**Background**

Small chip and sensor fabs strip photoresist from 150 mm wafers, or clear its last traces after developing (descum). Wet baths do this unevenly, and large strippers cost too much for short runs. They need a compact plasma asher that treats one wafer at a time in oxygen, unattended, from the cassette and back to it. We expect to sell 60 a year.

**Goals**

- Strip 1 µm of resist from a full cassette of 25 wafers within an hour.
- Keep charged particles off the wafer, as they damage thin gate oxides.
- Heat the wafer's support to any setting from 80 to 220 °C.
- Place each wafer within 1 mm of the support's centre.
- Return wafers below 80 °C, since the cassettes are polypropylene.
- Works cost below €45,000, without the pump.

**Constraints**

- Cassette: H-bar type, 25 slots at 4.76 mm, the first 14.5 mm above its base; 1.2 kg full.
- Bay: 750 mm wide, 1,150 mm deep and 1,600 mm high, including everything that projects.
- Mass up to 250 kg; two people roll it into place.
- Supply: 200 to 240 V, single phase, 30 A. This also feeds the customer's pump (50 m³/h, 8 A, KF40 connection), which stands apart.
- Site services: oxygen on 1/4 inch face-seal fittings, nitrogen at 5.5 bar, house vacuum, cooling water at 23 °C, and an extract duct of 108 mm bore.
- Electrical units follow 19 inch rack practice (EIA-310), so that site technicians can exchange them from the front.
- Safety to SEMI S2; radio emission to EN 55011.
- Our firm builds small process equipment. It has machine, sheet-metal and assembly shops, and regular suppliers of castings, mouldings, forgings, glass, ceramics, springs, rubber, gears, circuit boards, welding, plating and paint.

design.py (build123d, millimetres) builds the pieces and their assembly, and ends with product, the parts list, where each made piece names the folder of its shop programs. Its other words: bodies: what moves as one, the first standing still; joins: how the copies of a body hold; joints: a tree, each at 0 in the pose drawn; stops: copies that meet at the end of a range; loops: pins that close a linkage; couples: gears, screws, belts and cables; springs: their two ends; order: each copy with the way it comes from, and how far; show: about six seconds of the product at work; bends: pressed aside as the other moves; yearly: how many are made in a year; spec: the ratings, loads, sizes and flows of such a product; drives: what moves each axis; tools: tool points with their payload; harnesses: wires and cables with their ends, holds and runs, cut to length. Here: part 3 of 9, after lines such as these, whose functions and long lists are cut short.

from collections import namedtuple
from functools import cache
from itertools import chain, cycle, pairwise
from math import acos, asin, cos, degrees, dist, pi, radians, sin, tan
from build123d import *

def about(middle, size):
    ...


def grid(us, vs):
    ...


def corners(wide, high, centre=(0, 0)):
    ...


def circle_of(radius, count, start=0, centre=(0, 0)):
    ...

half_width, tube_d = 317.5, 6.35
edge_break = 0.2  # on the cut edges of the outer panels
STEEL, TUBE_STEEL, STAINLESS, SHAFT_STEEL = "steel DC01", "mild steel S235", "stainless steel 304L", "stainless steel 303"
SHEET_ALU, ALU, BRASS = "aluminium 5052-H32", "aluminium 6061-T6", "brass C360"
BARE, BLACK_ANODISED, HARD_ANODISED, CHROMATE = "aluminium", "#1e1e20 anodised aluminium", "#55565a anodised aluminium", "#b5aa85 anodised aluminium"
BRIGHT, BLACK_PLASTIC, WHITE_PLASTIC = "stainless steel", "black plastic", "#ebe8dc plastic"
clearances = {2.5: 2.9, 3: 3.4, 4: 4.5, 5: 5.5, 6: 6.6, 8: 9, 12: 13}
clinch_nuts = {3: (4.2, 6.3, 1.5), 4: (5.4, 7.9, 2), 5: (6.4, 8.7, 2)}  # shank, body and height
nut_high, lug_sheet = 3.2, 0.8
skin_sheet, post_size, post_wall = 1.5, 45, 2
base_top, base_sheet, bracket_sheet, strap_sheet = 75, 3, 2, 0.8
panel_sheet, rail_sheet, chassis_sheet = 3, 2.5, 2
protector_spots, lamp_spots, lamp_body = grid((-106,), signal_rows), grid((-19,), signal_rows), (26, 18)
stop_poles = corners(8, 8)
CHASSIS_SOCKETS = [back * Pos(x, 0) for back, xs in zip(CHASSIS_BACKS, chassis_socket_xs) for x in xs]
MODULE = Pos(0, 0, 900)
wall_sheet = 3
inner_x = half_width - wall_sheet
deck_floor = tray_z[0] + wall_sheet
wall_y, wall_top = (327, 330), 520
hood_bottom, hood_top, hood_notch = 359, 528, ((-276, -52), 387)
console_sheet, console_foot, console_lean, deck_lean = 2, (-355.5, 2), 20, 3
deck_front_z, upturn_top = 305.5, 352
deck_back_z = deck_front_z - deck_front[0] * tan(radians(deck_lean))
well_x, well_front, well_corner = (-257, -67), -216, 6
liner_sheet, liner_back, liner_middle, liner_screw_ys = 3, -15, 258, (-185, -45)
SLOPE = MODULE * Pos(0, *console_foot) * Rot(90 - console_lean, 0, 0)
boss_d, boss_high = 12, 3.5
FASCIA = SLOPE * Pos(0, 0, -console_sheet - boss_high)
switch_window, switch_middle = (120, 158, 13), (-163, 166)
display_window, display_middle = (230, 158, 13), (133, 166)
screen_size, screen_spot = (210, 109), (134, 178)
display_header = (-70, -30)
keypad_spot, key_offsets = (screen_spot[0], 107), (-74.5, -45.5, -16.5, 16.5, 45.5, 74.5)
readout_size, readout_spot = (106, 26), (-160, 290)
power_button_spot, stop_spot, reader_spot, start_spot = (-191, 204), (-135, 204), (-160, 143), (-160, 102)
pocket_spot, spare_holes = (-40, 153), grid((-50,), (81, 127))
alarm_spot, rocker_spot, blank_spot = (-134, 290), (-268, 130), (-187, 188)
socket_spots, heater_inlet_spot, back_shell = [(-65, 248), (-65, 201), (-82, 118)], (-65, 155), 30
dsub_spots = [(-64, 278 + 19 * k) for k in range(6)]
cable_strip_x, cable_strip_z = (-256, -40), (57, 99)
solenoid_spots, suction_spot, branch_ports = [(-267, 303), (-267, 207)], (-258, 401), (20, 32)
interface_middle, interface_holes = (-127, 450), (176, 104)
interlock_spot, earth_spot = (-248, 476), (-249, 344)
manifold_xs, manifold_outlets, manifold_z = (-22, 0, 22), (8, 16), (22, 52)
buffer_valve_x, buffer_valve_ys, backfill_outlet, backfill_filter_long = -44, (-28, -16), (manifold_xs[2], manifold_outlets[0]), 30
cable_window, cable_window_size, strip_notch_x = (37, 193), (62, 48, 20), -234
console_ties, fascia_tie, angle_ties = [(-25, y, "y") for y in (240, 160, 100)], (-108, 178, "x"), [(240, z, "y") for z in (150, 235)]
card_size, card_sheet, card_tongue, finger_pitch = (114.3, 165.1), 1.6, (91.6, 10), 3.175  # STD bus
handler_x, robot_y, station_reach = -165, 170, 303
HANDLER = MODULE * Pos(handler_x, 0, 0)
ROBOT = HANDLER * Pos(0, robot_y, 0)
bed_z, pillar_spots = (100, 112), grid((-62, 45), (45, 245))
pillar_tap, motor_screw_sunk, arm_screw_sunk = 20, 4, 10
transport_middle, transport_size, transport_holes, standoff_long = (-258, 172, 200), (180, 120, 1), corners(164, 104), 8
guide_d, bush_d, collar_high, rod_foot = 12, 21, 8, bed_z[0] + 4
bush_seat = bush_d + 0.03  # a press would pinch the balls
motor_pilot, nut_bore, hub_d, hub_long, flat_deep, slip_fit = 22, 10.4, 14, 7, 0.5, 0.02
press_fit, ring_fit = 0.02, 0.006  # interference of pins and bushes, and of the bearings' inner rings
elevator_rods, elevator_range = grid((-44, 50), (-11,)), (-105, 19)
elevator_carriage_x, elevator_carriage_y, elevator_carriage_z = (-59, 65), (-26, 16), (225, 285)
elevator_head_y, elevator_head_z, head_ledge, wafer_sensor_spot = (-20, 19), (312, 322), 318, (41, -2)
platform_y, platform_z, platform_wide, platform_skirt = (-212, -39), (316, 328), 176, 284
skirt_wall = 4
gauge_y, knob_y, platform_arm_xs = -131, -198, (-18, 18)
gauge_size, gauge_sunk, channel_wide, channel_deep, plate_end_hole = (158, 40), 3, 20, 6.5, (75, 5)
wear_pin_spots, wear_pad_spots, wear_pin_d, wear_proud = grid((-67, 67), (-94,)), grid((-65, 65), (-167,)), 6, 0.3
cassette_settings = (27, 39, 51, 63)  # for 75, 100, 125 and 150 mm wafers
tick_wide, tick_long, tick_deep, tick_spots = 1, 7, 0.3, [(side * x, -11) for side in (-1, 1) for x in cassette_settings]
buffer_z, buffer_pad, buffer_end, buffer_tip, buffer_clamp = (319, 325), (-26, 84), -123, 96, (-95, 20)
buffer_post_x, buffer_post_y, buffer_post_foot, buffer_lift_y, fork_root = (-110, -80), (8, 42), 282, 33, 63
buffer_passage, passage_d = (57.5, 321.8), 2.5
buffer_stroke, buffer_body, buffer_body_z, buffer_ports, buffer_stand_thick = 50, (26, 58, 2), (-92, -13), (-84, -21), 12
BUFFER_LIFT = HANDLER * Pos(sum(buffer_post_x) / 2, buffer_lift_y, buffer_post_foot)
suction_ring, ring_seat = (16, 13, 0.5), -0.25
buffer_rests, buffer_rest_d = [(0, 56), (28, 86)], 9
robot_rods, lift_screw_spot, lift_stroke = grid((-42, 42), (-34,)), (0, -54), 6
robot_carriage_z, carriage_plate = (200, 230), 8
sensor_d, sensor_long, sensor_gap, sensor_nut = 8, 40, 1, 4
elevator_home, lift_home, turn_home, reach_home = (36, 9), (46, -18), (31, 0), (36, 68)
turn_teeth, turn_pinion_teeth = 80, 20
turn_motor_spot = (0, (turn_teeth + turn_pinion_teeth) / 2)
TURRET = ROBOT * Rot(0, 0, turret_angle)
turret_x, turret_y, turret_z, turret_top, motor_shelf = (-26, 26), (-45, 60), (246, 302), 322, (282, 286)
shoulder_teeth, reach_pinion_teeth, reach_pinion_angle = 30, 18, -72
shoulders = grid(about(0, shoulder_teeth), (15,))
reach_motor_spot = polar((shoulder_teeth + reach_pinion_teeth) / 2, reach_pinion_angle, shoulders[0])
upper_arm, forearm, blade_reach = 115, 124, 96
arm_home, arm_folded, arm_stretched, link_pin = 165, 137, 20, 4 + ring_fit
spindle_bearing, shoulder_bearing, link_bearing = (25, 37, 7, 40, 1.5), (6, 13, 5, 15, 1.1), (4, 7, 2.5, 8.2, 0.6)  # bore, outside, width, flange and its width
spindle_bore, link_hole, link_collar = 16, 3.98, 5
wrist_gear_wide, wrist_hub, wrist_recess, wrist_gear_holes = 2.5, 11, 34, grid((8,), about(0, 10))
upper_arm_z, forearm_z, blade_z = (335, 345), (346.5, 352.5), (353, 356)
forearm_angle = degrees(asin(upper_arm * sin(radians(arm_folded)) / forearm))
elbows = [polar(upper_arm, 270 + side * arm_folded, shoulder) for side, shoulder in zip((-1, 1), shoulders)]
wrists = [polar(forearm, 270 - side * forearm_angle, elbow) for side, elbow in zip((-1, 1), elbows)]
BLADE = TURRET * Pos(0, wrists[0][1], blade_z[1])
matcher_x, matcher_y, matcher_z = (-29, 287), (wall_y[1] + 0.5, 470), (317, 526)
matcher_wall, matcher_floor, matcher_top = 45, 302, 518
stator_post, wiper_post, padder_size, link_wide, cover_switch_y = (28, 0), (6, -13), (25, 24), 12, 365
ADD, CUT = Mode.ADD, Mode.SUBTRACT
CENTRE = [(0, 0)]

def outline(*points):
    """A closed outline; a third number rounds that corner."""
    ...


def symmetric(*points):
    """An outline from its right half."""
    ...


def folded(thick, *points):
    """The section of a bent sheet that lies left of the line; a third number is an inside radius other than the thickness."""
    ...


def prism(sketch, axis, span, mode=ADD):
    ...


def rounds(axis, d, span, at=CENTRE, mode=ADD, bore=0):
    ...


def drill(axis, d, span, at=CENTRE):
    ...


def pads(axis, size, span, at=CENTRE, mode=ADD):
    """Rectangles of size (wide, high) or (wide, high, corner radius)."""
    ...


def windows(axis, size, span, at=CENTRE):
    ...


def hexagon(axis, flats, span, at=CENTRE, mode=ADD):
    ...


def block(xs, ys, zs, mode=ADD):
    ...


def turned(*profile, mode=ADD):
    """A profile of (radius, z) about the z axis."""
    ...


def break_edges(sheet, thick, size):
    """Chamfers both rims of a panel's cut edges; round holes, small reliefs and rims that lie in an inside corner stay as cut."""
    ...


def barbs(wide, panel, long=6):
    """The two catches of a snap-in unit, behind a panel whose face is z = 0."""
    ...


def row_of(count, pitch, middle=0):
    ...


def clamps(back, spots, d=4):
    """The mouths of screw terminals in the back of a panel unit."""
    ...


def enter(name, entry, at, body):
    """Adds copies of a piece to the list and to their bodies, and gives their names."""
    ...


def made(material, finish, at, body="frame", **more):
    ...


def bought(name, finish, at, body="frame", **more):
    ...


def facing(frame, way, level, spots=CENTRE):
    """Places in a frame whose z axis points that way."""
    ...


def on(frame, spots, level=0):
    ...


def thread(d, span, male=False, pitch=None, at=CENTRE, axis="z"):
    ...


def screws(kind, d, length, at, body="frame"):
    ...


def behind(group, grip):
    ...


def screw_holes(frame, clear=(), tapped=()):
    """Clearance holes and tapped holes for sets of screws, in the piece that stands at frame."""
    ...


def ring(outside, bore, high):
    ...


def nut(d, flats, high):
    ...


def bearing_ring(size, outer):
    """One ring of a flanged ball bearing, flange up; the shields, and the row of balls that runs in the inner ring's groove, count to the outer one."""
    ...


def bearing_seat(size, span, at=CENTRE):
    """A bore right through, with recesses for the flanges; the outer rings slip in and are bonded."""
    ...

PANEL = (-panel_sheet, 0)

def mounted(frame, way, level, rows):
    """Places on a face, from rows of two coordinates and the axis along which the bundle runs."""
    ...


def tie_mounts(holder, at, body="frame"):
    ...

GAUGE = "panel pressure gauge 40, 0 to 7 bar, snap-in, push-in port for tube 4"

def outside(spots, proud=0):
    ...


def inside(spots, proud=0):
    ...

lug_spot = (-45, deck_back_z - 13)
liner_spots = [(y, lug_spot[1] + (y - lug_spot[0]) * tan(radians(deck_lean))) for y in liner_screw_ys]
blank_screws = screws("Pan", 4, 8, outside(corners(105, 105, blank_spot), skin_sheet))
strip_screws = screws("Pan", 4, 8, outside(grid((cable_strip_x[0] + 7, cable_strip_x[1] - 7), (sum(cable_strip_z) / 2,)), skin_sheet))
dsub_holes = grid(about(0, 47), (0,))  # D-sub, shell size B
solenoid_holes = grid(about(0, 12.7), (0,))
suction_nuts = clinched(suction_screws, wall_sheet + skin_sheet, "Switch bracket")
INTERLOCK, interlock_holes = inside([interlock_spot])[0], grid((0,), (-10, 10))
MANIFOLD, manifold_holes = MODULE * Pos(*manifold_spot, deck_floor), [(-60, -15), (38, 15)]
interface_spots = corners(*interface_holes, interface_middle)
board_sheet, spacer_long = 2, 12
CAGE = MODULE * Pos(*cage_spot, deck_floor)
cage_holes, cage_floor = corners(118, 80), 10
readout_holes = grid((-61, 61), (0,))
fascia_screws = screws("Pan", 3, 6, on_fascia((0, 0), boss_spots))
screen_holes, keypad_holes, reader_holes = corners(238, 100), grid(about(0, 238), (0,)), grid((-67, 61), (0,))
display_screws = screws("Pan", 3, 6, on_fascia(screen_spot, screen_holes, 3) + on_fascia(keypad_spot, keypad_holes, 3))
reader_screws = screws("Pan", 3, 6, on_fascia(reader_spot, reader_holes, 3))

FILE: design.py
@made(ALU, BARE, [MODULE * Pos(x, *lug_spot) for x in (inner_x - 12, -inner_x)]
      + [MODULE * Pos(x, *at) for x in (well_x[0] - liner_sheet - 12, well_x[1] + liner_sheet) for at in liner_spots])
def make_console_lug():
    under = lambda y: deck_back_z + (lug_spot[0] + y) * tan(radians(deck_lean)) - console_sheet / cos(radians(deck_lean)) - lug_spot[1]
    with BuildPart() as lug:
        prism(outline((-12, -8), (12, -8), (12, under(12)), (-12, under(-12))), "x", (0, 12))
        drill("x", 4, (0, 12))
    return lug.part


trim_section = [(-2, -3), (0, -3), (0, 0), (console_sheet + 0.3, 0), (console_sheet + 0.3, -3), (8, -3), (8, 5), (-2, 5)]


@made("aluminium 6063-T6", BLACK_ANODISED, MODULE * Pos(0, 0, upturn_top))
def make_edge_trim():
    with BuildPart() as trim:
        prism(outline(*trim_section), "x", (-76, half_width + 3))
        block((inner_x - 0.5, half_width + 3), (console_sheet, 8), (-3, 5), CUT)
    return trim.part


@made(SHEET_ALU, "#333331 paint", FASCIA)
def make_switch_fascia():
    with BuildPart() as plate:
        pads("z", (switch_window[0] + 28, switch_window[1] + 26, 3), PANEL, [switch_middle])
        drill("z", 22.3, PANEL, [stop_spot, start_spot])
        windows("z", (lamp_body[1] + 0.2, lamp_body[0] + 0.2), PANEL, [power_button_spot])
        windows("z", (82.5, 30.5), PANEL, [reader_spot])
        screw_holes(FASCIA, [fascia_screws], [reader_screws])
    return plate.part


@made(SHEET_ALU, "#333331 paint", FASCIA)
def make_display_fascia():
    with BuildPart() as plate:
        pads("z", (display_window[0] + 28, display_window[1] + 26, 3), PANEL, [display_middle])
        windows("z", (screen_size[0] + 0.5, screen_size[1] + 0.5), PANEL, [screen_spot])
        windows("z", (16, 16, 2.5), PANEL, [(keypad_spot[0] + x, keypad_spot[1]) for x in key_offsets])
        screw_holes(FASCIA, [fascia_screws], [display_screws])
    return plate.part


@bought("dot-matrix plasma display 190 x 94 with filter and driver, 24 V 20 W", "#9c4523 plastic", on(FASCIA, [screen_spot]), grams=800)
def make_plasma_display():
    with BuildPart() as display:
        pads("z", screen_size, (-26, -0.5))
        pads("z", (246, 114), (-panel_sheet - 3, -panel_sheet))
        pads("z", (16, 6), (-33, -26), [display_header])
        drill("z", clearances[3], (-panel_sheet - 3, -panel_sheet), screen_holes)
    return display.part


@bought("keypad strip, 6 keys", WHITE_PLASTIC, on(FASCIA, [keypad_spot]), grams=35)
def make_keypad():
    with BuildPart() as keypad:
        pads("z", (246, 22), (-panel_sheet - 3, -panel_sheet))
        pads("z", (20, 6), (-13, -panel_sheet - 3), [(display_header[0], 0)])
        pads("z", (15.4, 15.4, 2.2), (-panel_sheet, 1.5), grid(key_offsets, (0,)))
        drill("z", clearances[3], (-panel_sheet - 3, -panel_sheet), keypad_holes)
    return keypad.part


@bought("magnetic card reader, insertion type, 5 V", "#141414 plastic", on(FASCIA, [reader_spot]), grams=150)
def make_card_reader():
    with BuildPart() as reader:
        pads("z", (82, 30), (-85, 2))
        pads("z", (138, 20), (-panel_sheet - 3, -panel_sheet), [(-3, 0)])
        for side in (-1, 1):
            block((side * 10, side * 39), (-13, 13), (-2, 2), CUT)
            prism(outline(*[(side * x, y) for x, y in ((20, -11), (37, -11), (37, 11), (20, 11), (20, 9), (35, 9), (35, -9), (20, -9))]), "z", (-2, 4))
        windows("z", (55, 1.2), (-70, 2))  # ID-1 card
        pads("x", (6, 18), (41, 48), [(0, -70)])
        drill("z", clearances[3], (-panel_sheet - 3, -panel_sheet), reader_holes)
    return reader.part


CONSOLE_STOP = "emergency stop 22 mm, latching, 2 NC, with shroud"


@bought(CONSOLE_STOP, "#e3c21b plastic", on(FASCIA, [stop_spot]), grams=50, threads=thread(22, (0, -14), True, 1))
def make_stop_shroud():
    with BuildPart() as body:
        turned((0, -42), (10, -42), (10, -14), (11, -14), (11, 0), (21, 0), (24, 12), (24, 32), (22, 32), (22, 14), (6.05, 14), (6.05, -4), (0, -4))
        drill("z", 26, (18, 32), circle_of(24, 2, 55))
        clamps(-42, stop_poles)
    return body.part


@bought(CONSOLE_STOP, "#d21f1f plastic", on(FASCIA, [stop_spot], 24), grams=18)
def make_stop_button():
    with BuildPart() as button:
        turned((0, -24), (6, -24), (6, 0), (20, 0), (20, 10, 3), (14, 11), (14, 10.4), (13, 10.4), (13, 11.2), (0, 12))
    return button.part


@bought("stainless push button 22 mm, 24 V", BRIGHT, on(FASCIA, [start_spot]), grams=45, threads=thread(22, (0, -14), True, 1))
def make_start_button():
    with BuildPart() as button:
        turned((0, -30), (10, -30), (10, -14), (11, -14), (11, 0), (13, 0), (13, 2), (9, 4), (8.5, 4), (8.5, 2), (7.5, 2), (7.5, 5, 1), (0, 5))
        clamps(-30, grid(row_of(2, 8), (0,)))
    return button.part


READOUT = "LCD module 20 x 1, 5 V"


@bought(READOUT, BLACK_PLASTIC, on(SLOPE, [readout_spot]), grams=45)
def make_readout_frame():
    seat = -console_sheet - boss_high
    with BuildPart() as frame:
        pads("z", readout_size, (seat, 2))
        pads("z", (130, readout_size[1]), (seat - 3, seat))
        windows("z", (97, 13), (0, 2))
        pads("z", (8, 23), (seat - 12, seat - 3), [(40, 0)])
        drill("z", clearances[3], (seat - 3, seat), readout_holes)
    return frame.part


@bought(READOUT, "#5c8550 plastic", on(SLOPE, [readout_spot]), grams=4)
def make_readout_glass():
    with BuildPart() as glass:
        pads("z", (97, 13), (0, 1.6))
    return glass.part


@made("acrylic", WHITE_PLASTIC, on(SLOPE, [readout_spot]))
def make_readout_bezel():
    with BuildPart() as bezel:
        pads("z", (122, 34, 1), (0, 2), [(-3, 1)])
        windows("z", (readout_size[0] + 0.6, readout_size[1] + 0.6), (0, 2))
    return bezel.part


@made("PA12", "#cdbf92 paint", on(SLOPE, [pocket_spot]))
def make_card_pocket():
    with BuildPart() as pocket:
        prism(symmetric((33, 0, 3), (38, 70)), "z", (0, 16))
        prism(symmetric((31.2, 2, 1), (36, 70)), "z", (2, 14), CUT)
        prism(outline((70, 2), (70, 16), (57, 16)), "x", (-40, 40), CUT)
        prism(symmetric((4, 2), (4, 57, 6), (12, 57), (12, 70)), "z", (14, 16), CUT)
        windows("y", (20, 8), (0, 2), grid((-17, 17), (10,)))
    return pocket.part


# ---------------------------------------------------------------- On the rear wall

@made(SHEET_ALU, "#b3ae9c anodised aluminium", outside([blank_spot]))
def make_blanking_plate():
    with BuildPart() as plate:
        pads("z", (120, 120, 6), (0, skin_sheet))
        screw_holes(outside([blank_spot])[0], [blank_screws])
    return plate.part


@made(SHEET_ALU, BARE, MODULE)
def make_cable_strip(edge=edge_break):
    span = (wall_y[1], wall_y[1] + skin_sheet)
    with BuildPart() as strip:
        block(cable_strip_x, span, cable_strip_z)
        windows("y", (12, 16, 1), span, [(strip_notch_x, cable_strip_z[0])])
        screw_holes(MODULE, [strip_screws])
        break_edges(strip, skin_sheet, edge)
    return strip.part

@bought("grommet edging for sheet of 3 mm", "black rubber", outside([cable_window]), grams=4, material="rubber EPDM")
def make_window_grommet():
    wide, high, radius = cable_window_size
    with BuildPart() as grommet:
        pads("z", cable_window_size, (-wall_sheet, 0))
        for lip in ((0, 1), (-wall_sheet - 1, -wall_sheet)):
            pads("z", (wide + 1, high + 1, radius + 0.5), lip)
        windows("z", (wide - 4, high - 4, radius - 2), (-wall_sheet - 1, 1))
    return grommet.part


@bought("piezo alarm 24 V, panel mount", BLACK_PLASTIC, outside([alarm_spot]), grams=25, threads=thread(22, (0, -14), True, 1))
def make_alarm():
    with BuildPart() as alarm:
        turned((0, -28), (11, -28), (11, 0), (18, 0), (18, 7, 2), (0, 7))
        for d in (8, 16, 25):
            rounds("z", d, (5.5, 7), mode=CUT, bore=d - 4)
    return alarm.part


@bought("circular panel socket, 14 poles, 250 V 13 A", BLACK_PLASTIC, outside(socket_spots) + CHASSIS_SOCKETS, grams=25, threads=thread(22, (0, -14), True, 1))
def make_round_socket():  # each is keyed for its own cable
    with BuildPart() as socket:
        turned((0, -18), (11, -18), (11, 0), (16, 0), (16, 3), (14, 3), (14, 14), (11.5, 14), (11.5, 6), (10, 6), (10, 12.5), (0, 12.5))
        drill("z", 1.8, (6, 14), circle_of(8, 10) + circle_of(3.3, 4))
    return socket.part


@bought("circular panel inlet, 3 pins, 250 V 13 A, with potted back shell and leads", BLACK_PLASTIC, outside([heater_inlet_spot]), grams=30, threads=thread(22, (0, -14), True, 1))
def make_heater_inlet():
    with BuildPart() as inlet:
        turned((0, -back_shell), (5, -back_shell), (11, -20), (11, 0), (16, 0), (16, 3), (14, 3), (14, 14), (11.5, 14), (11.5, 2), (0, 2))
        rounds("z", 2, (2, 11), circle_of(6, 2))
        rounds("z", 2, (2, 13))  # the earth pin makes contact first
    return inlet.part


ROCKER = "round rocker switch 20 mm, snap-in"


@bought(ROCKER, BLACK_PLASTIC, outside([rocker_spot]), grams=6, material="PA6")
def make_rocker_housing():
    with BuildPart() as housing:
        turned((0, -18), (10, -18), (10, 0), (11.5, 0), (11.5, 2, 1), (7.5, 2), (7.5, -2), (0, -2))
        barbs(20, wall_sheet, 3)
    return housing.part


@bought(ROCKER, "#c22a26 plastic", outside([rocker_spot]), grams=1)
def make_rocker():
    with BuildPart() as rocker:
        rounds("z", 14.9, (-2, 5))
        prism(outline((-8, 5), (0, 2.8), (8, 2.4), (8, 6), (-8, 6)), "x", (-8, 8), CUT)
    return rocker.part


def dsub_flange():
    pads("z", (53, 12.5, 1), (0, 1))
    drill("z", 3.2, (0, 1), dsub_holes)


@bought("D-sub 25 socket", "zinc steel", outside(dsub_spots[:3]), grams=14)
def make_dsub_socket():
    with BuildPart() as socket:
        dsub_flange()
        prism(symmetric((18, -4, 2), (19.4, 4, 2)), "z", (-9, 7))
        drill("z", 1.1, (3, 7), [(2.77 * (k / 2 - 6), 1.42 * (-1) ** k) for k in range(25)])
    return socket.part


@bought("D-sub 25 blanking plate", BARE, outside(dsub_spots[3:]), grams=2)
def make_dsub_blank():
    with BuildPart() as blank:
        dsub_flange()
    return blank.part


@bought("D-sub 25 plug with hood", "#9da197 plastic", outside(dsub_spots[2:3]), grams=35)
def make_dsub_plug():
    with BuildPart() as plug:
        prism(symmetric((20.5, 1), (20.5, 5), (27, 5), (27, 42, 4)), "y", about(0, 16))
        prism(symmetric((18, press_fit - 4, 2), (19.4, 4 - press_fit, 2)), "z", (1, 7), CUT)
        rounds("z", 10, (42, 50))
    return plug.part


@bought("solenoid valve 3/2, 24 V 0.7 W, with foot", "brass", inside(solenoid_spots), grams=70, threads=thread(4, (0, 7), at=solenoid_holes))
def make_wall_solenoid():
    with BuildPart() as valve:
        pads("z", (22, 14), (0, 20))
        rounds("y", 20, (7, 34), [(0, 11)])
        rounds("y", 3, (34, 42), [(0, 11)])
        rounds("x", 3, (11, 19), [(0, 11)])
        drill("y", 2, (-2, 42), [(0, 11)])
        drill("x", 1.8, (0, 19), [(0, 11)])
        drill("z", 4, (0, 7), solenoid_holes)
    return valve.part


plunger_reach = hood_top - skin_sheet - interlock_spot[1]
COVER_SWITCH = facing(MODULE, "-x", matcher_wall, [(cover_switch_y, matcher_z[1] - skin_sheet - plunger_reach)])[0] * Rot(0, 0, -90)


@bought("interlock switch with plunger, 2 poles, 250 V 10 A", BLACK_PLASTIC, [INTERLOCK, COVER_SWITCH], grams=25, threads=thread(4, (0, 9), at=interlock_holes))
def make_hood_interlock():  # the second one, under the matcher's cover
    with BuildPart() as switch:
        pads("z", (22, 36, 1), (0, 16))
        rounds("y", 5, (18, plunger_reach), [(0, 9)])
        drill("z", 4, (0, 9), interlock_holes)
    return switch.part


@bought("manifold of 4 solenoid valves, 24 V 1 W, with speed controls: 5/2 for pins, 5/3 closed centre for door and buffer on one supply, vacuum-tight 2/2 for backfill",
        BARE, MANIFOLD, grams=500, threads=thread(5, (-25, -17), at=[backfill_outlet], axis="y"))
def make_valve_manifold():
    with BuildPart() as manifold:
        pads("z", (112, 50, 2), (0, manifold_z[0]), [((buffer_valve_x + manifold_xs[-1]) / 2, 0)])
        pads("z", (16, 76, 1), manifold_z, grid((buffer_valve_x, *manifold_xs), (0,)))
        drill("y", tube_d, (0, 25), grid(manifold_xs, (12,)))
        drill("y", 4, (-25, 0), grid(manifold_xs, manifold_outlets)[:-1])
        drill("y", 5, (-25, -17), [backfill_outlet])
        drill("z", 4, (manifold_z[1] - 12, manifold_z[1]), grid((buffer_valve_x,), buffer_valve_ys))
        drill("z", clearances[4], (0, manifold_z[0]), manifold_holes)
    return manifold.part


@bought("in-line gas filter 0.01 micron with a restrictor of 0.4, M5 to tube 4, 316L", BRIGHT, facing(MANIFOLD, "-y", -25, [backfill_outlet]),
        grams=18, material="stainless steel 316L", threads=thread(5, (0, -5), True))
def make_backfill_filter():  # passes 12 l/min at 7 bar
    with BuildPart() as capsule:
        turned((1.25, -5), (2.5, -5), (2.5, 0), (6, 0), (6, backfill_filter_long, 1), (1.9, backfill_filter_long), (1.9, 20), (1.25, 20))
    return capsule.part


SUCTION = MODULE * Pos(suction_spot[0], wall_y[0] - 24, suction_spot[1])


@made(SHEET_ALU, BARE, SUCTION)
def make_switch_bracket():
    with BuildPart() as bracket:
        prism(folded(skin_sheet, (24, -20), (24, 0), (-13, 0)), "x", (-22, 25))
        drill("z", 12.5, (-skin_sheet, 0))
        screw_holes(SUCTION, [suction_nuts])
    return bracket.part


@bought("vacuum switch, adjustable, 24 V", BRIGHT, SUCTION, grams=80, threads=thread(12, (0, -10), True, 1))
def make_vacuum_switch():
    with BuildPart() as switch:
        turned((0, -10), (6, -10), (6, 14), (12, 14), (12, 42), (14, 42), (14, 47), (0, 47))
        hexagon("z", 19, (0, 7))
        pads("z", (6.3, 0.8), (47, 57), [(-6, 0), (6, 0)])
        drill("z", 3, (-10, 10))
    return switch.part


@bought("brass tee, M12 x 1 female to barbs for bores of 2.5 and 1.5", "brass", SUCTION * Pos(0, 0, -skin_sheet), grams=30, threads=thread(12, (0, -10), pitch=1))
def make_suction_tee():
    with BuildPart() as tee:
        hexagon("z", 17, (-12, 0))
        pads("z", (10, 10, 1), (-30, -12))
        rounds("x", 3, (-13, 0), [(0, -25)])
        rounds("x", 2.2, (0, 13), [(0, -25)])
        drill("z", 12, (-10, 0))
        drill("z", 3, (-26, -10))
        drill("x", 1.4, (-13, 13), [(0, -25)])
    return tee.part


@bought("hexagon spacer M3 x 12, female", "brass", inside(interface_spots), grams=2, threads=thread(3, (0, spacer_long)))
def make_wall_spacer():
    return nut(3, 5.5, spacer_long)


@bought("hexagon spacer M3 x 12, male and female", "brass", inside(interface_spots, spacer_long + board_sheet),
        grams=2, threads=thread(3, (0, -6), True) + thread(3, (spacer_long, spacer_long - 7)))
def make_board_spacer():
    with BuildPart() as spacer:
        hexagon("z", 5.5, (0, spacer_long))
        rounds("z", 3, (-6, 0))
        drill("z", 3, (spacer_long - 7, spacer_long))
    return spacer.part


def interface_board(size, middle):
    with BuildPart() as board:
        pads("z", size, (0, board_sheet), [middle])
        drill("z", 3.2, (0, board_sheet), corners(*interface_holes))
    return board.part


@made("FR4", "#1f6b35 plastic", inside([interface_middle], spacer_long))
def make_temperature_board():
    return interface_board((190, 122, 1), (0, 3))


@made("FR4", "#1f6b35 plastic", inside([interface_middle], 2 * spacer_long + board_sheet))
def make_interface_board():
    return interface_board((198, 118, 1), (-4, 0))


card_xs = (-45, -15, 15, 45)


@bought("card cage with STD bus backplane, 4 slots", CHROMATE, CAGE, grams=700)
def make_card_cage():
    with BuildPart() as cage:
        block((-65, 65), (-61, 61), (0, 170))
        block((-65, 65), (-55, 55), (cage_floor, 170), CUT)
        windows("y", (18, 130, 4), (-61, 61), grid((-30, 0, 30), (90,)))
        pads("z", (9, 100), (10, 24), grid(card_xs, (0,)))
        windows("z", (card_sheet - press_fit, 92), (16, 24), grid(card_xs, (0,)))
        windows("z", (2, 115), (24, 170), grid(card_xs, (0,)))
        block((-65, -53), (-10, 10), (10, 28))
        drill("x", 4, (-65, -57), grid(row_of(2, 8), (20,)))
        drill("z", clearances[4], (0, cage_floor), cage_holes)
    return cage.part


@made("FR4", "#1f6b35 plastic", [CAGE * Pos(x - card_sheet / 2, 0, 16) * Rot(0, 90, 0) * Rot(0, 0, 90) for x in card_xs[:3]])
def make_processor_card():  # STD bus: one each for process, transport and operator
    (wide, high), (tongue, shoulder) = card_size, card_tongue
    with BuildPart() as card:
        prism(symmetric((tongue / 2, 0), (tongue / 2, shoulder, 1.5), (wide / 2, shoulder), (wide / 2, high)), "z", (0, card_sheet))
    return card.part


# ---------------------------------------------------------------- Wafer handler: bed and drives

nema17_holes, nut_holes = corners(31, 31), grid((0,), (-8, 8))
ELEVATOR_MOTOR, LIFT_MOTOR = HANDLER * Pos(0, 0, bed_z[0]), ROBOT * Pos(*lift_screw_spot, bed_z[0])
ELEVATOR_NUT = HANDLER * Pos(0, 0, elevator_carriage_z[1])
LIFT_NUT = ROBOT * Pos(*lift_screw_spot, robot_carriage_z[0] + carriage_plate) * Rot(0, 0, 90)
TURN_MOTOR = ROBOT * Pos(*turn_motor_spot, robot_carriage_z[0] + carriage_plate) * Rot(180, 0, 0)
REACH_MOTOR = TURRET * Pos(*reach_motor_spot, motor_shelf[0])
reach_motor_holes = corners(26, 26)
BOARD_PLANE = MODULE * Location(Plane(transport_middle, x_dir=(0, -1, 0), z_dir=(-1, 0, 0)))
pillar_screws = screws("Cap", 6, 30, on(HANDLER, pillar_spots, bed_z[1]))
rod_spots = elevator_rods + [(x, robot_y + y) for x, y in robot_rods]
rod_screws = screws("Cap", 4, 16, facing(HANDLER, "-z", bed_z[0], rod_spots))
bed_motor_spots = [(0, 0), (0, robot_y + lift_screw_spot[1])]
bed_motor_holes = [(x + u, y + v) for x, y in bed_motor_spots for u, v in nema17_holes]
bed_motor_screws = screws("Cap", 3, 12, on(HANDLER, bed_motor_holes, bed_z[1] - motor_screw_sunk))
elevator_nut_screws = screws("Cap", 3, 10, on(ELEVATOR_NUT, nut_holes, 3.5), "elevator")
lift_nut_screws = screws("Cap", 3, 10, on(LIFT_NUT, nut_holes, 3.5), "lift")
board_angle_screws = screws("Pan", 4, 10, on(HANDLER, grid((-74,), (110, 220)), bed_z[1] + 2))
angle_mounts = tie_mounts("Board angle", mounted(MODULE, "+x", transport_middle[0] + standoff_long, angle_ties))
transport_screws = screws("Pan", 3, 6, on(BOARD_PLANE, transport_holes, board_sheet))


@made(ALU, CHROMATE, HANDLER)
def make_handler_bed():
    with BuildPart() as bed:
        block((-90, 60), (-25, 262), bed_z)
        drill("z", guide_d, (rod_foot, bed_z[1]), rod_spots)
        drill("z", clearances[sensor_d], bed_z, [elevator_home])
        drill("z", motor_pilot, bed_z, bed_motor_spots)  # NEMA 17 pilots
        drill("z", 6.5, (bed_z[1] - motor_screw_sunk, bed_z[1]), bed_motor_holes)
        screw_holes(HANDLER, [pillar_screws, bed_motor_screws, rod_screws, buffer_stand_screws], [board_angle_screws, sensor_stand_screws])
    return bed.part


def pillar(d, long, tap=6):
    with BuildPart() as bar:
        add(shaft(d, (0, long)))
        drill("z", tap, (0, pillar_tap))
        drill("z", tap, (long - pillar_tap, long))
    return bar.part


@made(ALU, BARE, on(HANDLER, pillar_spots, deck_floor))
def make_bed_pillar():
    return pillar(16, bed_z[0] - deck_floor)


@made(SHEET_ALU, BARE, HANDLER)
def make_board_angle():
    (x, y, z), (wide, high, _) = transport_middle, transport_size
    face = x - handler_x + standoff_long - bracket_sheet
    with BuildPart() as angle:
        prism(folded(bracket_sheet, (face, z + high / 2), (face, bed_z[1]), (face + 20, bed_z[1])), "y", about(y, wide))
        drill("x", clinch_nuts[3][0], (face, face + bracket_sheet), [(y + u, z + v) for u, v in transport_holes])
        screw_holes(HANDLER, [board_angle_screws])
    return angle.part


@bought("STANDOFF M3x8", "zinc steel", on(BOARD_PLANE, transport_holes, -standoff_long))
def make_board_standoff():
    return ring(clinch_nuts[3][0], 3, standoff_long)


@made("FR4", "#1d3f66 plastic", BOARD_PLANE)
def make_transport_board():
    with BuildPart() as board:
        pads("z", transport_size, (0, board_sheet))
        drill("z", 3.2, (0, board_sheet), transport_holes)
    return board.part


def stepper(long, shaft):
    with BuildPart() as case:
        prism(symmetric((17, -21), (21, -17), (21, 17), (17, 21)), "z", (-long, 0))
        rounds("z", motor_pilot - 0.05, (0, 2))
        drill("z", shaft + 0.1, (4 - long, 2))
        drill("z", 3, (-5, 0), nema17_holes)
    return case.part


def shaft_flat(d, span, angle=0):
    """The flat for a set screw on a shaft along z."""
    with Locations(Rot(0, 0, angle)):
        block((d / 2 - flat_deep, d / 2), about(0, d), span, CUT)


def shaft(d, span):
    with BuildPart() as bar:
        rounds("z", d, span)
        chamfer(bar.edges().filter_by(GeomType.CIRCLE), 0.4)
    return bar.part


def motor_shaft(d, span):
    with BuildPart() as bar:
        add(shaft(d - slip_fit, span))
        shaft_flat(d, (3, span[1]))
    return bar.part


def guide_rod(top, tapped_ends):
    long = top - rod_foot
    with BuildPart() as rod:
        add(shaft(guide_d - 0.01, (0, long)))
        for span in ((0, 15), (long - 12, long))[:tapped_ends]:
            drill("z", 4, span)
    return rod.part


def hub_screws(hubs, bore, body):
    return screws("Set", 3, 4, [place for hub in hubs for place in facing(hub, "+x", bore / 2 - flat_deep + 4, [(0, -hub_long / 2)])], body)


def lead_nut():
    with BuildPart() as flanged:
        turned((4.05, -10), (5.1, -10), (5.1, 0), (11, 0), (11, 3.5), (4.05, 3.5))
        drill("z", clearances[3], (0, 3.5), nut_holes)
    return flanged.part


ELEVATOR_DRIVE = "stepper motor NEMA 17, 0.4 N m 1.2 A, with lead screw Tr8x2 x 208 and nut"
LIFT_DRIVE = "stepper motor NEMA 17, 0.26 N m 1 A, with lead screw Tr8x2 x 130 and nut"
TURN_DRIVE = "stepper motor NEMA 17, 0.26 N m 1 A, 0.9 degrees"
REACH_DRIVE = "stepper gear motor 35 mm, 10:1, 0.35 N m 0.5 A"
NEMA17_THREADS = thread(3, (0, -5), at=nema17_holes)


@bought(ELEVATOR_DRIVE, "blackened steel", ELEVATOR_MOTOR, grams=280, threads=NEMA17_THREADS)
def make_elevator_motor():
    return stepper(40, 8)


@bought(ELEVATOR_DRIVE, BRIGHT, ELEVATOR_MOTOR, "elevator screw", grams=90)
def make_elevator_lead_screw():
    return shaft(8, (-36, 208))


@bought(ELEVATOR_DRIVE, "brass", ELEVATOR_NUT, "elevator", grams=12)
def make_elevator_nut():
    return lead_nut()


@bought(LIFT_DRIVE, "blackened steel", LIFT_MOTOR, grams=220, threads=NEMA17_THREADS)
def make_lift_motor():
    return stepper(34, 8)


@bought(LIFT_DRIVE, BRIGHT, LIFT_MOTOR, "lift screw", grams=60)
def make_lift_lead_screw():
    return shaft(8, (-30, 130))


@bought(LIFT_DRIVE, "brass", LIFT_NUT, "lift", grams=12)
def make_lift_nut():
    return lead_nut()


@bought("clamp collar 12 x 22 x 8", "blackened steel",
        on(HANDLER, elevator_rods[:1], bed_z[1]) + [p for z in (robot_carriage_z[0] - collar_high, robot_carriage_z[1] + lift_stroke) for p in on(ROBOT, robot_rods[:1], z)], grams=16)
def make_stop_collar():
    return ring(22, guide_d, collar_high)


@bought("linear ball bush LM12UU", BRIGHT,
        [p for z in (elevator_carriage_z[0], elevator_carriage_z[1] - 30) for p in on(HANDLER, elevator_rods, z)] + on(ROBOT, robot_rods, robot_carriage_z[0]),
        ["elevator"] * 4 + ["lift"] * 2, grams=42)
def make_ball_bush():
    return ring(bush_d, guide_d + 0.03, 30)


# ---------------------------------------------------------------- Cassette elevator

WAFER_SENSOR, wafer_sensor_holes = HANDLER * Pos(*wafer_sensor_spot, head_ledge), grid((-6, 6), (0,))
GAUGE = HANDLER * Pos(0, gauge_y, platform_z[1] - gauge_sunk)
head_screws = screws("Pan", 4, 16, on(HANDLER, elevator_rods, head_ledge))
top_stop_holes = grid((-24, 14), (-12,))
top_stop_screws = screws("Pan", 4, 16, on(HANDLER, top_stop_holes, elevator_head_z[1]))
wafer_sensor_screws = screws("Cap", 3, 10, facing(WAFER_SENSOR, "-z", elevator_head_z[0] - head_ledge, wafer_sensor_holes))
arm_holes = grid(platform_arm_xs, (238, 272))
arm_screws = screws("Cap", 4, 40, facing(HANDLER, "+y", elevator_carriage_y[1] - arm_screw_sunk, arm_holes), "elevator")
platform_screws = screws("Cap", 4, 20, facing(HANDLER, "-z", platform_z[0] - 12, grid(platform_arm_xs, (-170, -100))), "elevator")
gauge_holes = grid((0,), (0, 6.5)) + grid(about(0, 2 * plate_end_hole[0]), plate_end_hole[1:])
gauge_screws = screws("Cap", 3, 12, facing(HANDLER * Pos(0, gauge_y), "-z", platform_z[0], gauge_holes), "elevator")
stop_block_screws = screws("Countersunk", 4, 20, on(HANDLER, grid((-43, 43), (-47,)), platform_z[1] + 12), "elevator")
buffer_washer = (15, 5.3, 1.2)
buffer_screw = screws("Pan", 5, 50, on(HANDLER, [buffer_clamp], buffer_z[1] + buffer_washer[2]), "buffer")
post_mounts = tie_mounts("Buffer post", mounted(HANDLER, "-x", buffer_post_x[0], [(buffer_post_y[0] + 10, buffer_post_foot + 13, "z")]), "buffer")
bed_mounts = tie_mounts("Handler bed", mounted(HANDLER, "+z", bed_z[1], [(20, 58, "x"), (20, 82, "x")]))
buffer_face, buffer_holes, buffer_guides = buffer_body[0] / 2, corners(20, 35, (0, sum(buffer_body_z) / 2)), grid((0,), about(0, 41))
buffer_stand_foot, buffer_fittings = bed_z[1] - buffer_post_foot, buffer_face + buffer_stand_thick + 4
buffer_cylinder_screws = screws("Cap", 4, 20, facing(BUFFER_LIFT, "+x", buffer_face + buffer_stand_thick, buffer_holes))
buffer_stand_screws = screws("Cap", 5, 20, facing(BUFFER_LIFT, "-z", bed_z[0] - buffer_post_foot, grid((buffer_face + buffer_stand_thick / 2,), about(0, 40))))
buffer_plug = screws("Set", 3, 4, facing(HANDLER, "+y", buffer_tip, [(buffer_pad[0], buffer_passage[1])]), "buffer")  # with thread sealant
slider_xs = about(0, 2 * cassette_settings[-1])
guide_screws = screws("Cap", 3, 12, facing(HANDLER, "-z", platform_z[0], grid(slider_xs, (gauge_y,))), "elevator")


@made("hardened shaft steel", BRIGHT, on(HANDLER, elevator_rods, rod_foot))
def make_elevator_rod():
    return guide_rod(elevator_head_z[0], 2)


@made(ALU, "#3c3d40 anodised aluminium", HANDLER)
def make_elevator_head():
    ledge = (head_ledge, elevator_head_z[1])
    with BuildPart() as head:
        block((-51, 60), elevator_head_y, elevator_head_z)
        windows("z", (36, 32, 4), ledge, [(-51, elevator_head_y[0])])
        windows("z", (76, 47, 4), ledge, [(60, elevator_head_y[0])])
        drill("z", 4, elevator_head_z, grid((-15, -4, 5, 14), (1,)))
        screw_holes(HANDLER, [head_screws, top_stop_screws, wafer_sensor_screws])
    return head.part


@made(ALU, BLACK_ANODISED, HANDLER)
def make_top_stop():
    span = (elevator_carriage_z[1] + elevator_range[1], elevator_head_z[0])
    with BuildPart() as bar:
        block((-31, 21), (elevator_head_y[0], -6), span)
        drill("z", 25, span)  # clears the lead nut
        drill("z", top_stop_screws.d, span, top_stop_holes)
    return bar.part


@bought("reflective photo sensor 5 V, NPN, range 80 mm", WHITE_PLASTIC, WAFER_SENSOR, grams=5, threads=thread(3, (0, 6), at=wafer_sensor_holes))
def make_wafer_sensor():  # sees the cassette and its lower 18 slots go by; the vacuum switch confirms each pick
    with BuildPart() as sensor:
        pads("z", (32, 8, 1), (0, 8))
        drill("y", 3, (-4, -3.5), grid((-12, -1), (5,)))
        drill("z", 3, (0, 6), wafer_sensor_holes)
    return sensor.part


@made(ALU, BLACK_ANODISED, HANDLER, "elevator")
def make_elevator_carriage():
    (left, right), (front, back) = elevator_carriage_x, elevator_carriage_y
    with BuildPart() as carriage:
        prism(outline((left, front, 2), (right, front, 2), (right, back, 2), (left, back, 2)), "z", elevator_carriage_z)
        drill("z", bush_seat, elevator_carriage_z, elevator_rods)
        drill("z", nut_bore, elevator_carriage_z)
        drill("y", 8, (back - arm_screw_sunk, back), arm_holes)
        screw_holes(HANDLER, [arm_screws], [elevator_nut_screws])
    return carriage.part


@made(ALU, BLACK_ANODISED, [HANDLER * Pos(x, 0, 0) for x in platform_arm_xs], "elevator")
def make_platform_arm():
    back, low, top = elevator_carriage_y[0], elevator_carriage_z[0], platform_z[0]
    with BuildPart() as arm:
        prism(outline((back, low), (back, top), (-180, top), (-180, top - 12), (-88, top - 12, 10), (back - 16, low)), "x", (-5, 5))
        screw_holes(HANDLER * Pos(platform_arm_xs[0], 0, 0), [platform_screws], [arm_screws])
    return arm.part


@made(ALU, BARE, HANDLER, "elevator")
def make_cassette_platform():  # its skirt is still in the well at the top of the travel
    top = platform_z[1]
    with BuildPart() as platform:
        pads("z", (platform_wide, platform_y[1] - platform_y[0], 6), (platform_skirt, top), [(0, sum(platform_y) / 2)])
        windows("z", (platform_wide - 2 * skirt_wall, 200, 9), (platform_skirt, platform_z[0]), [(0, platform_y[0] + skirt_wall + 100)])
        fillet(platform.edges().group_by(Axis.Z)[-1], 3)
        windows("z", (gauge_size[0] + 7, gauge_size[1] + 0.2, 3.5), (top - gauge_sunk, top), [(0, gauge_y)])
        windows("z", (84, channel_wide + 0.2, 4), (top - channel_deep, top), grid((-53, 53), (gauge_y,)))
        drill("z", wear_pin_d - press_fit, platform_z, wear_pin_spots)
        drill("z", 4, platform_z, [(0, knob_y)])
        drill("z", clearances[3], platform_z, [(side * x, gauge_y) for side in (-1, 1) for x in cassette_settings])
        screw_holes(HANDLER, [gauge_screws], [platform_screws, stop_block_screws])
    return platform.part


@made(ALU, "#3c3d40 anodised aluminium", GAUGE, "elevator")
def make_size_plate():
    with BuildPart() as plate:
        pads("z", gauge_size, (0, 3))
        windows("z", (56, 10, 5), (0, 3), grid((-44, 44), (0,)))
        windows("z", (tick_wide, tick_long, tick_wide / 2), (3 - tick_deep, 3), tick_spots)
        screw_holes(GAUGE, tapped=[gauge_screws])
    return plate.part


@made("acetal (POM)", BLACK_PLASTIC, [GAUGE * Rot(0, 0, turn) * Pos(plate_end_hole[0], 0, gauge_sunk - channel_deep) for turn in (0, 180)], "elevator")
def make_plate_end():  # closes a guide's channel
    with BuildPart() as closer:
        block((-3.8, 4.2), about(0, channel_wide), (0, channel_deep - gauge_sunk))
        prism(symmetric((channel_wide / 2, 0), (channel_wide / 2, 9, 4.5)), "x", (4.2, 10))
        drill("z", clearances[3], (0, channel_deep), grid((0,), about(0, 2 * plate_end_hole[1])))
    return closer.part


@bought("ISO2338 6x12", BRIGHT, on(HANDLER, wear_pin_spots, platform_z[0] + wear_proud), "elevator")
def make_wear_pin():
    return shaft(wear_pin_d, (0, 12))


@made("stainless steel 304", BRIGHT, on(HANDLER, wear_pad_spots, platform_z[1]), "elevator")
def make_wear_pad():  # the cassette stands on two pads and two pins
    with BuildPart() as pad:
        pads("z", (30, 22, 2), (0, wear_proud))
    return pad.part


@made("acetal (POM)", BLACK_PLASTIC, on(HANDLER, grid(slider_xs, (gauge_y,)), platform_z[1] - channel_deep), "elevator")
def make_cassette_guide():
    with BuildPart() as guide:
        pads("z", (16, channel_wide, 2), (0, channel_deep - gauge_sunk))
        pads("z", (8, 9.8, 2), (0, 13))
        block((-4, 4), about(0, 3.4), (channel_deep, 13), CUT)  # takes the cassette's H-bar
        drill("z", 3, (0, channel_deep))
    return guide.part


@made("acetal (POM)", WHITE_PLASTIC, HANDLER, "elevator")
def make_cassette_stop():
    low, back = platform_z[1], platform_y[1] - 1
    with BuildPart() as stop:
        prism(symmetric((64, back - 23), (64, back - 10, 3), (76, back - 10), (76, back), (35, back), (35, back - 15, 3)), "z", (low, low + 12))
        block((-35, 35), (back - 23, back), (low + 7, low + 12), CUT)
        screw_holes(HANDLER, [stop_block_screws])
    return stop.part


@bought("thumb knob M4 x 8, head 11", BLACK_PLASTIC, on(HANDLER, [(0, knob_y)], platform_z[1]), "elevator", grams=2, threads=thread(4, (0, -8), True))
def make_platform_knob():
    with BuildPart() as knob:
        turned((0, -8), (2, -8), (2, 0), (4.5, 0), (4.5, 1.5), (3, 3), (5.5, 5), (5.5, 8, 1), (0, 8))
    return knob.part


@made(ALU, BLACK_ANODISED, BUFFER_LIFT)
def make_buffer_stand():
    span = (buffer_face, buffer_face + buffer_stand_thick)
    with BuildPart() as stand:
        block(span, about(0, 54), (buffer_stand_foot, buffer_body_z[1] + 2))
        drill("x", 10, span, grid((0,), buffer_ports))
        screw_holes(BUFFER_LIFT, [buffer_cylinder_screws], [buffer_stand_screws])
    return stand.part


# The fork rises round the folded blade and parks its wafer so high that blade and a second wafer pass 6 mm under it
BUFFER_CYLINDER = "guided compact air cylinder, bore 12, stroke 50, double acting, with push-in fittings and two end switches 5 to 24 V"


@bought(BUFFER_CYLINDER, BLACK_ANODISED, BUFFER_LIFT, grams=260, threads=thread(4, (buffer_face, buffer_face - 10), at=buffer_holes, axis="x"))
def make_buffer_cylinder():
    low, top = buffer_body_z
    with BuildPart() as case:
        pads("z", buffer_body, buffer_body_z)
        drill("z", 12, (low + 11, low + 17 + buffer_stroke))
        drill("z", 6.05, (low + 6, top))
        drill("z", 8.05, buffer_body_z, buffer_guides)
        rounds("x", 8, (buffer_face, buffer_fittings), grid((0,), buffer_ports))
        drill("x", 4, (0, buffer_fittings), grid((0,), buffer_ports))
        drill("x", 4, (buffer_face - 10, buffer_face), buffer_holes)
    return case.part


@bought(BUFFER_CYLINDER, BRIGHT, BUFFER_LIFT, "buffer", grams=130, threads=thread(5, (0, -8), at=[(0, buffer_clamp[1] - buffer_lift_y)]))
def make_buffer_cylinder_rod():
    low = buffer_body_z[0] + 11
    with BuildPart() as table:
        pads("z", (22, 56, 2), (-8, 0))
        turned((0, low), (5.97, low), (5.97, low + 6), (3, low + 6), (3, -8), (0, -8))
        rounds("z", 8, (buffer_body_z[0], -8), buffer_guides)
        screw_holes(BUFFER_LIFT, tapped=[buffer_screw])
    return table.part


@made(ALU, BLACK_ANODISED, HANDLER, "buffer")
def make_buffer_post():  # raised, it stands 8 outside the sweep of the left elbow, and the cylinder's plate 3 under it
    with BuildPart() as post_block:
        block(buffer_post_x, buffer_post_y, (buffer_post_foot, buffer_z[0]))
        screw_holes(HANDLER, [buffer_screw])
    return post_block.part


@made(ALU, "#3c3d40 anodised aluminium", HANDLER, "buffer", threads=thread(3, (buffer_end, buffer_end + 5), at=[buffer_passage], axis="x"))
def make_buffer_arm():
    (pad_x, pad_y), (passage_y, passage_z), (left, right), front = buffer_pad, buffer_passage, buffer_post_x, buffer_post_y[0]
    with BuildPart() as arm:
        prism(outline((buffer_end, 46), (left, 46, 4), (left, front), (right, front), (right, 46, 4), (10, 46, 5), (35, 72, 8), (35, 98, 2), (22, 98, 2),
                      (20, fork_root, 16), (-16, fork_root, 16), (-16, buffer_tip, 2), (-36, buffer_tip, 2), (-36, 62, 4), (buffer_end, 62)), "z", buffer_z)
        drill("z", suction_ring[0] + 0.2, (buffer_z[1] + ring_seat, buffer_z[1]), [buffer_pad])
        drill("z", 2, (passage_z, buffer_z[1]), [buffer_pad])
        drill("x", passage_d, (buffer_end, pad_x + 2), [buffer_passage])
        drill("y", passage_d, (passage_y - 2, buffer_tip), [(pad_x, passage_z)])
        drill("x", 3, (buffer_end, buffer_end + 5), [buffer_passage])
        rounds("z", buffer_rest_d, (buffer_z[1], buffer_z[1] + ring_seat + suction_ring[2]), buffer_rests)  # level with the suction ring
        screw_holes(HANDLER, [buffer_screw], [buffer_plug])
    return arm.part


@bought("ISO7093 M5", "blackened steel", on(HANDLER, [buffer_clamp], buffer_z[1]), "buffer")
def make_buffer_washer():
    return ring(*buffer_washer)


@bought("hose nipple M3 for a bore of 2", "brass", facing(HANDLER, "-x", buffer_end, [buffer_passage]), "buffer", grams=0.7, threads=thread(3, (0, -3), True))
def make_buffer_nipple():
    with BuildPart() as nipple:
        turned((0, -3), (1.5, -3), (1.5, 4), (1.2, 4), (1.2, 6), (1.6, 6), (1.1, 9), (0, 9))
        hexagon("z", 4.5, (0, 3))
        drill("z", 1.5, (-3, 9))
    return nipple.part


@bought("flat silicone suction ring 16 x 13 x 0.5", "#d9785a rubber", [HANDLER * Pos(*buffer_pad, buffer_z[1] + ring_seat), BLADE * Pos(0, -blade_reach, ring_seat)], ["buffer", "blade"],
        material="silicone")
def make_suction_ring():
    return ring(*suction_ring)


# ---------------------------------------------------------------- Frog-leg robot

turn_motor_screws = screws("Cap", 3, 12, on(TURN_MOTOR, nema17_holes, carriage_plate), "lift")
spindle_screws = screws("Cap", 3, 12, facing(TURRET, "-z", turret_z[0] - 5, circle_of(18.5, 4, 45)), "turret")
reach_motor_screws = screws("Countersunk", 3, 8, on(REACH_MOTOR, reach_motor_holes, motor_shelf[1] - motor_shelf[0]), "turret")
turret_screws = screws("Cap", 4, 25, on(TURRET, grid((-17, 17), (-37, 48)), turret_top - 4), "turret")
turret_stop_screw = screws("Cap", 4, 16, facing(TURRET, "-y", turret_y[0] - nut_high, [(0, turret_top - 7)]), "turret")
turret_stop_nut = enter("Hexagon nut", {"bought": "ISO4032 M4", "finish": BRIGHT}, behind(turret_stop_screw, 0), "turret")
turret_mounts = tie_mounts("Turret head", mounted(TURRET, "+x", turret_x[1], [(-2, (turret_z[1] + turret_top) / 2, "z")]), "turret")
TURN_GEAR = ROBOT * Pos(0, 0, robot_carriage_z[0] - 12)
TURN_PINION = TURN_GEAR * Pos(*turn_motor_spot) * Rot(0, 0, 180 / turn_pinion_teeth)
gear_level = turret_z[1] - 7
UPPER_ARMS = [TURRET * Pos(*shoulder, upper_arm_z[0]) * Rot(0, 0, 270 + side * arm_folded) for side, shoulder in zip((-1, 1), shoulders)]
SHOULDER_SHAFTS = [arm * Pos(0, 0, gear_level - upper_arm_z[0]) * Rot(0, 0, 180) for arm in UPPER_ARMS]
shoulder_lead = 90 / shoulder_teeth  # a quarter of a tooth between set screw and teeth lets two like gears mesh
SHOULDER_GEARS = [axle * Rot(0, 0, shoulder_lead) for axle in SHOULDER_SHAFTS]
reach_mesh = (90 - arm_folded + shoulder_lead - reach_pinion_angle) * shoulder_teeth / reach_pinion_teeth
REACH_PINION = TURRET * Pos(*reach_motor_spot, gear_level) * Rot(0, 0, reach_pinion_angle + 300 + 180 / reach_pinion_teeth - reach_mesh)
ARM_BODIES, FOREARM_BODIES = ["left arm", "right arm"], ["left forearm", "right forearm"]

FOREARMS = [TURRET * Pos(*wrist, forearm_z[0]) * Rot(0, 0, 90 - side * forearm_angle) for side, wrist in zip((-1, 1), wrists)]
WRIST_GEARS = [arm * Rot(0, 0, shoulder_lead) for arm in FOREARMS]
wrist_gear_screws = [screws("Countersunk", 3, 6, facing(arm, "-z", 0, wrist_gear_holes), body) for arm, body in zip(FOREARMS, FOREARM_BODIES)]
turn_gear_screw = screws("Set", 4, 8, facing(TURN_GEAR, "+x", spindle_bearing[0] / 2 - flat_deep + 8, [(0, -5)]), "turret")
turn_pinion_screw = hub_screws([TURN_PINION], 5, "turn rotor")
reach_pinion_screw = hub_screws([REACH_PINION], 5, "reach rotor")
shoulder_gear_screws = hub_screws(SHOULDER_SHAFTS, 6, ARM_BODIES)
upper_arm_screws = screws("Set", 3, 4, [p for arm in UPPER_ARMS for p in facing(arm, "-x", flat_deep - 3 - 4, [(0, 5)])], ARM_BODIES)


@made(ALU, CHROMATE, ROBOT, "lift")
def make_robot_carriage():
    low, top = robot_carriage_z
    with BuildPart() as carriage:
        prism(symmetric((16, -66), (26, -48, 6), (56, -48, 6), (56, -20, 6), (26, 0, 10), (26, 72, 4)), "z", robot_carriage_z)
        block((-26, 26), (26, 72), (low + carriage_plate, top), CUT)
        windows("z", (52, 44, 6), (low + carriage_plate, top), [(0, -60)])
        drill("z", bush_seat, robot_carriage_z, robot_rods)
        bearing_seat(spindle_bearing, robot_carriage_z)
        drill("z", motor_pilot, robot_carriage_z, [turn_motor_spot])
        drill("z", nut_bore, robot_carriage_z, [lift_screw_spot])
        drill("z", lift_nut_screws.d, robot_carriage_z, [(lift_screw_spot[0] + y, lift_screw_spot[1]) for _, y in nut_holes])
        screw_holes(ROBOT, [turn_motor_screws])
    return carriage.part


@made("hardened shaft steel", BRIGHT, on(ROBOT, robot_rods, rod_foot))
def make_robot_rod():
    return guide_rod(robot_carriage_z[1] + lift_stroke + collar_high, 1)


SPINDLE_SEATS = facing(ROBOT, "-z", robot_carriage_z[0]) + on(ROBOT, CENTRE, robot_carriage_z[1])
SHOULDER_SEATS = facing(TURRET, "-z", turret_z[1], shoulders) + on(TURRET, shoulders, turret_top)
LINK_SEATS = on(TURRET, elbows + wrists, forearm_z[1]) + facing(TURRET, "-z", forearm_z[0], elbows + wrists)  # a pair at each pivot keeps the blade level
SPINDLE_BEARING, SHOULDER_BEARING, LINK_BEARING = [f"flanged ball bearing {size}" for size in ("F6805ZZ, 25 x 37 x 7", "F686ZZ, 6 x 13 x 5", "MF74ZZ, 4 x 7 x 2.5")]


@bought(SPINDLE_BEARING, BRIGHT, SPINDLE_SEATS, "lift", grams=17)
def make_spindle_bearing_outer():
    return bearing_ring(spindle_bearing, True)


@bought(SPINDLE_BEARING, BRIGHT, SPINDLE_SEATS, "turret", grams=7)
def make_spindle_bearing_inner():
    return bearing_ring(spindle_bearing, False)


@bought(SHOULDER_BEARING, BRIGHT, SHOULDER_SEATS, "turret", grams=2)
def make_shoulder_bearing_outer():
    return bearing_ring(shoulder_bearing, True)


@bought(SHOULDER_BEARING, BRIGHT, SHOULDER_SEATS, ARM_BODIES * 2, grams=1)
def make_shoulder_bearing_inner():
    return bearing_ring(shoulder_bearing, False)


@bought(LINK_BEARING, BRIGHT, LINK_SEATS, FOREARM_BODIES * 4, grams=0.3)
def make_link_bearing_outer():
    return bearing_ring(link_bearing, True)


@bought(LINK_BEARING, BRIGHT, LINK_SEATS, (ARM_BODIES + ["blade"] * 2) * 2, grams=0.1)
def make_link_bearing_inner():
    return bearing_ring(link_bearing, False)


@bought("inner ring spacer 4 x 5 x 0.5", BRIGHT, on(TURRET, wrists, forearm_z[1]) + on(TURRET, elbows, upper_arm_z[1]), ["blade"] * 2 + ARM_BODIES)
def make_link_shim():
    return ring(link_collar, 4.1, blade_z[0] - forearm_z[1])


# A spacer between the inner rings of each pair takes the load of the press past the balls
@bought("inner ring spacer 4 x 5 x 1", BRIGHT, on(TURRET, elbows + wrists, forearm_z[0] + link_bearing[2]) + facing(TURRET, "-z", forearm_z[0], elbows),
        ARM_BODIES + ["blade"] * 2 + ARM_BODIES, grams=0.05)
def make_link_spacer():
    return ring(link_collar, 4.1, forearm_z[1] - forearm_z[0] - 2 * link_bearing[2])


@bought("inner ring spacer 6 x 8 x 10", BRIGHT, on(TURRET, shoulders, turret_z[1] + shoulder_bearing[2]), ARM_BODIES, grams=1.6)
def make_shoulder_spacer():
    return ring(8, 6.1, turret_top - turret_z[1] - 2 * shoulder_bearing[2])


@bought("inner ring spacer 25 x 28 x 16", BRIGHT, on(ROBOT, CENTRE, robot_carriage_z[0] + spindle_bearing[2]), "turret", grams=15)
def make_spindle_spacer():
    return ring(28, 25.1, robot_carriage_z[1] - robot_carriage_z[0] - 2 * spindle_bearing[2])


@made(SHAFT_STEEL, BRIGHT, ROBOT, "turret")
def make_turret_spindle():
    (seat, shoulder), top, inner = robot_carriage_z, turret_z[0], spindle_bore / 2
    low, journal, stub = seat - 24, (spindle_bearing[0] + ring_fit) / 2, (spindle_bearing[0] - slip_fit) / 2
    with BuildPart() as spindle:  # both mouths are rounded for the leads
        turned((inner, low, 2), (stub - 0.5, low), (stub, low + 1), (stub, seat), (journal, seat + 0.5), (journal, shoulder), (14, shoulder), (14, top - 5), (23, top - 5),
               (23, top), (inner, top, 1))
        shaft_flat(spindle_bearing[0], (low, low + 11))
        screw_holes(ROBOT, [spindle_screws])
    return spindle.part
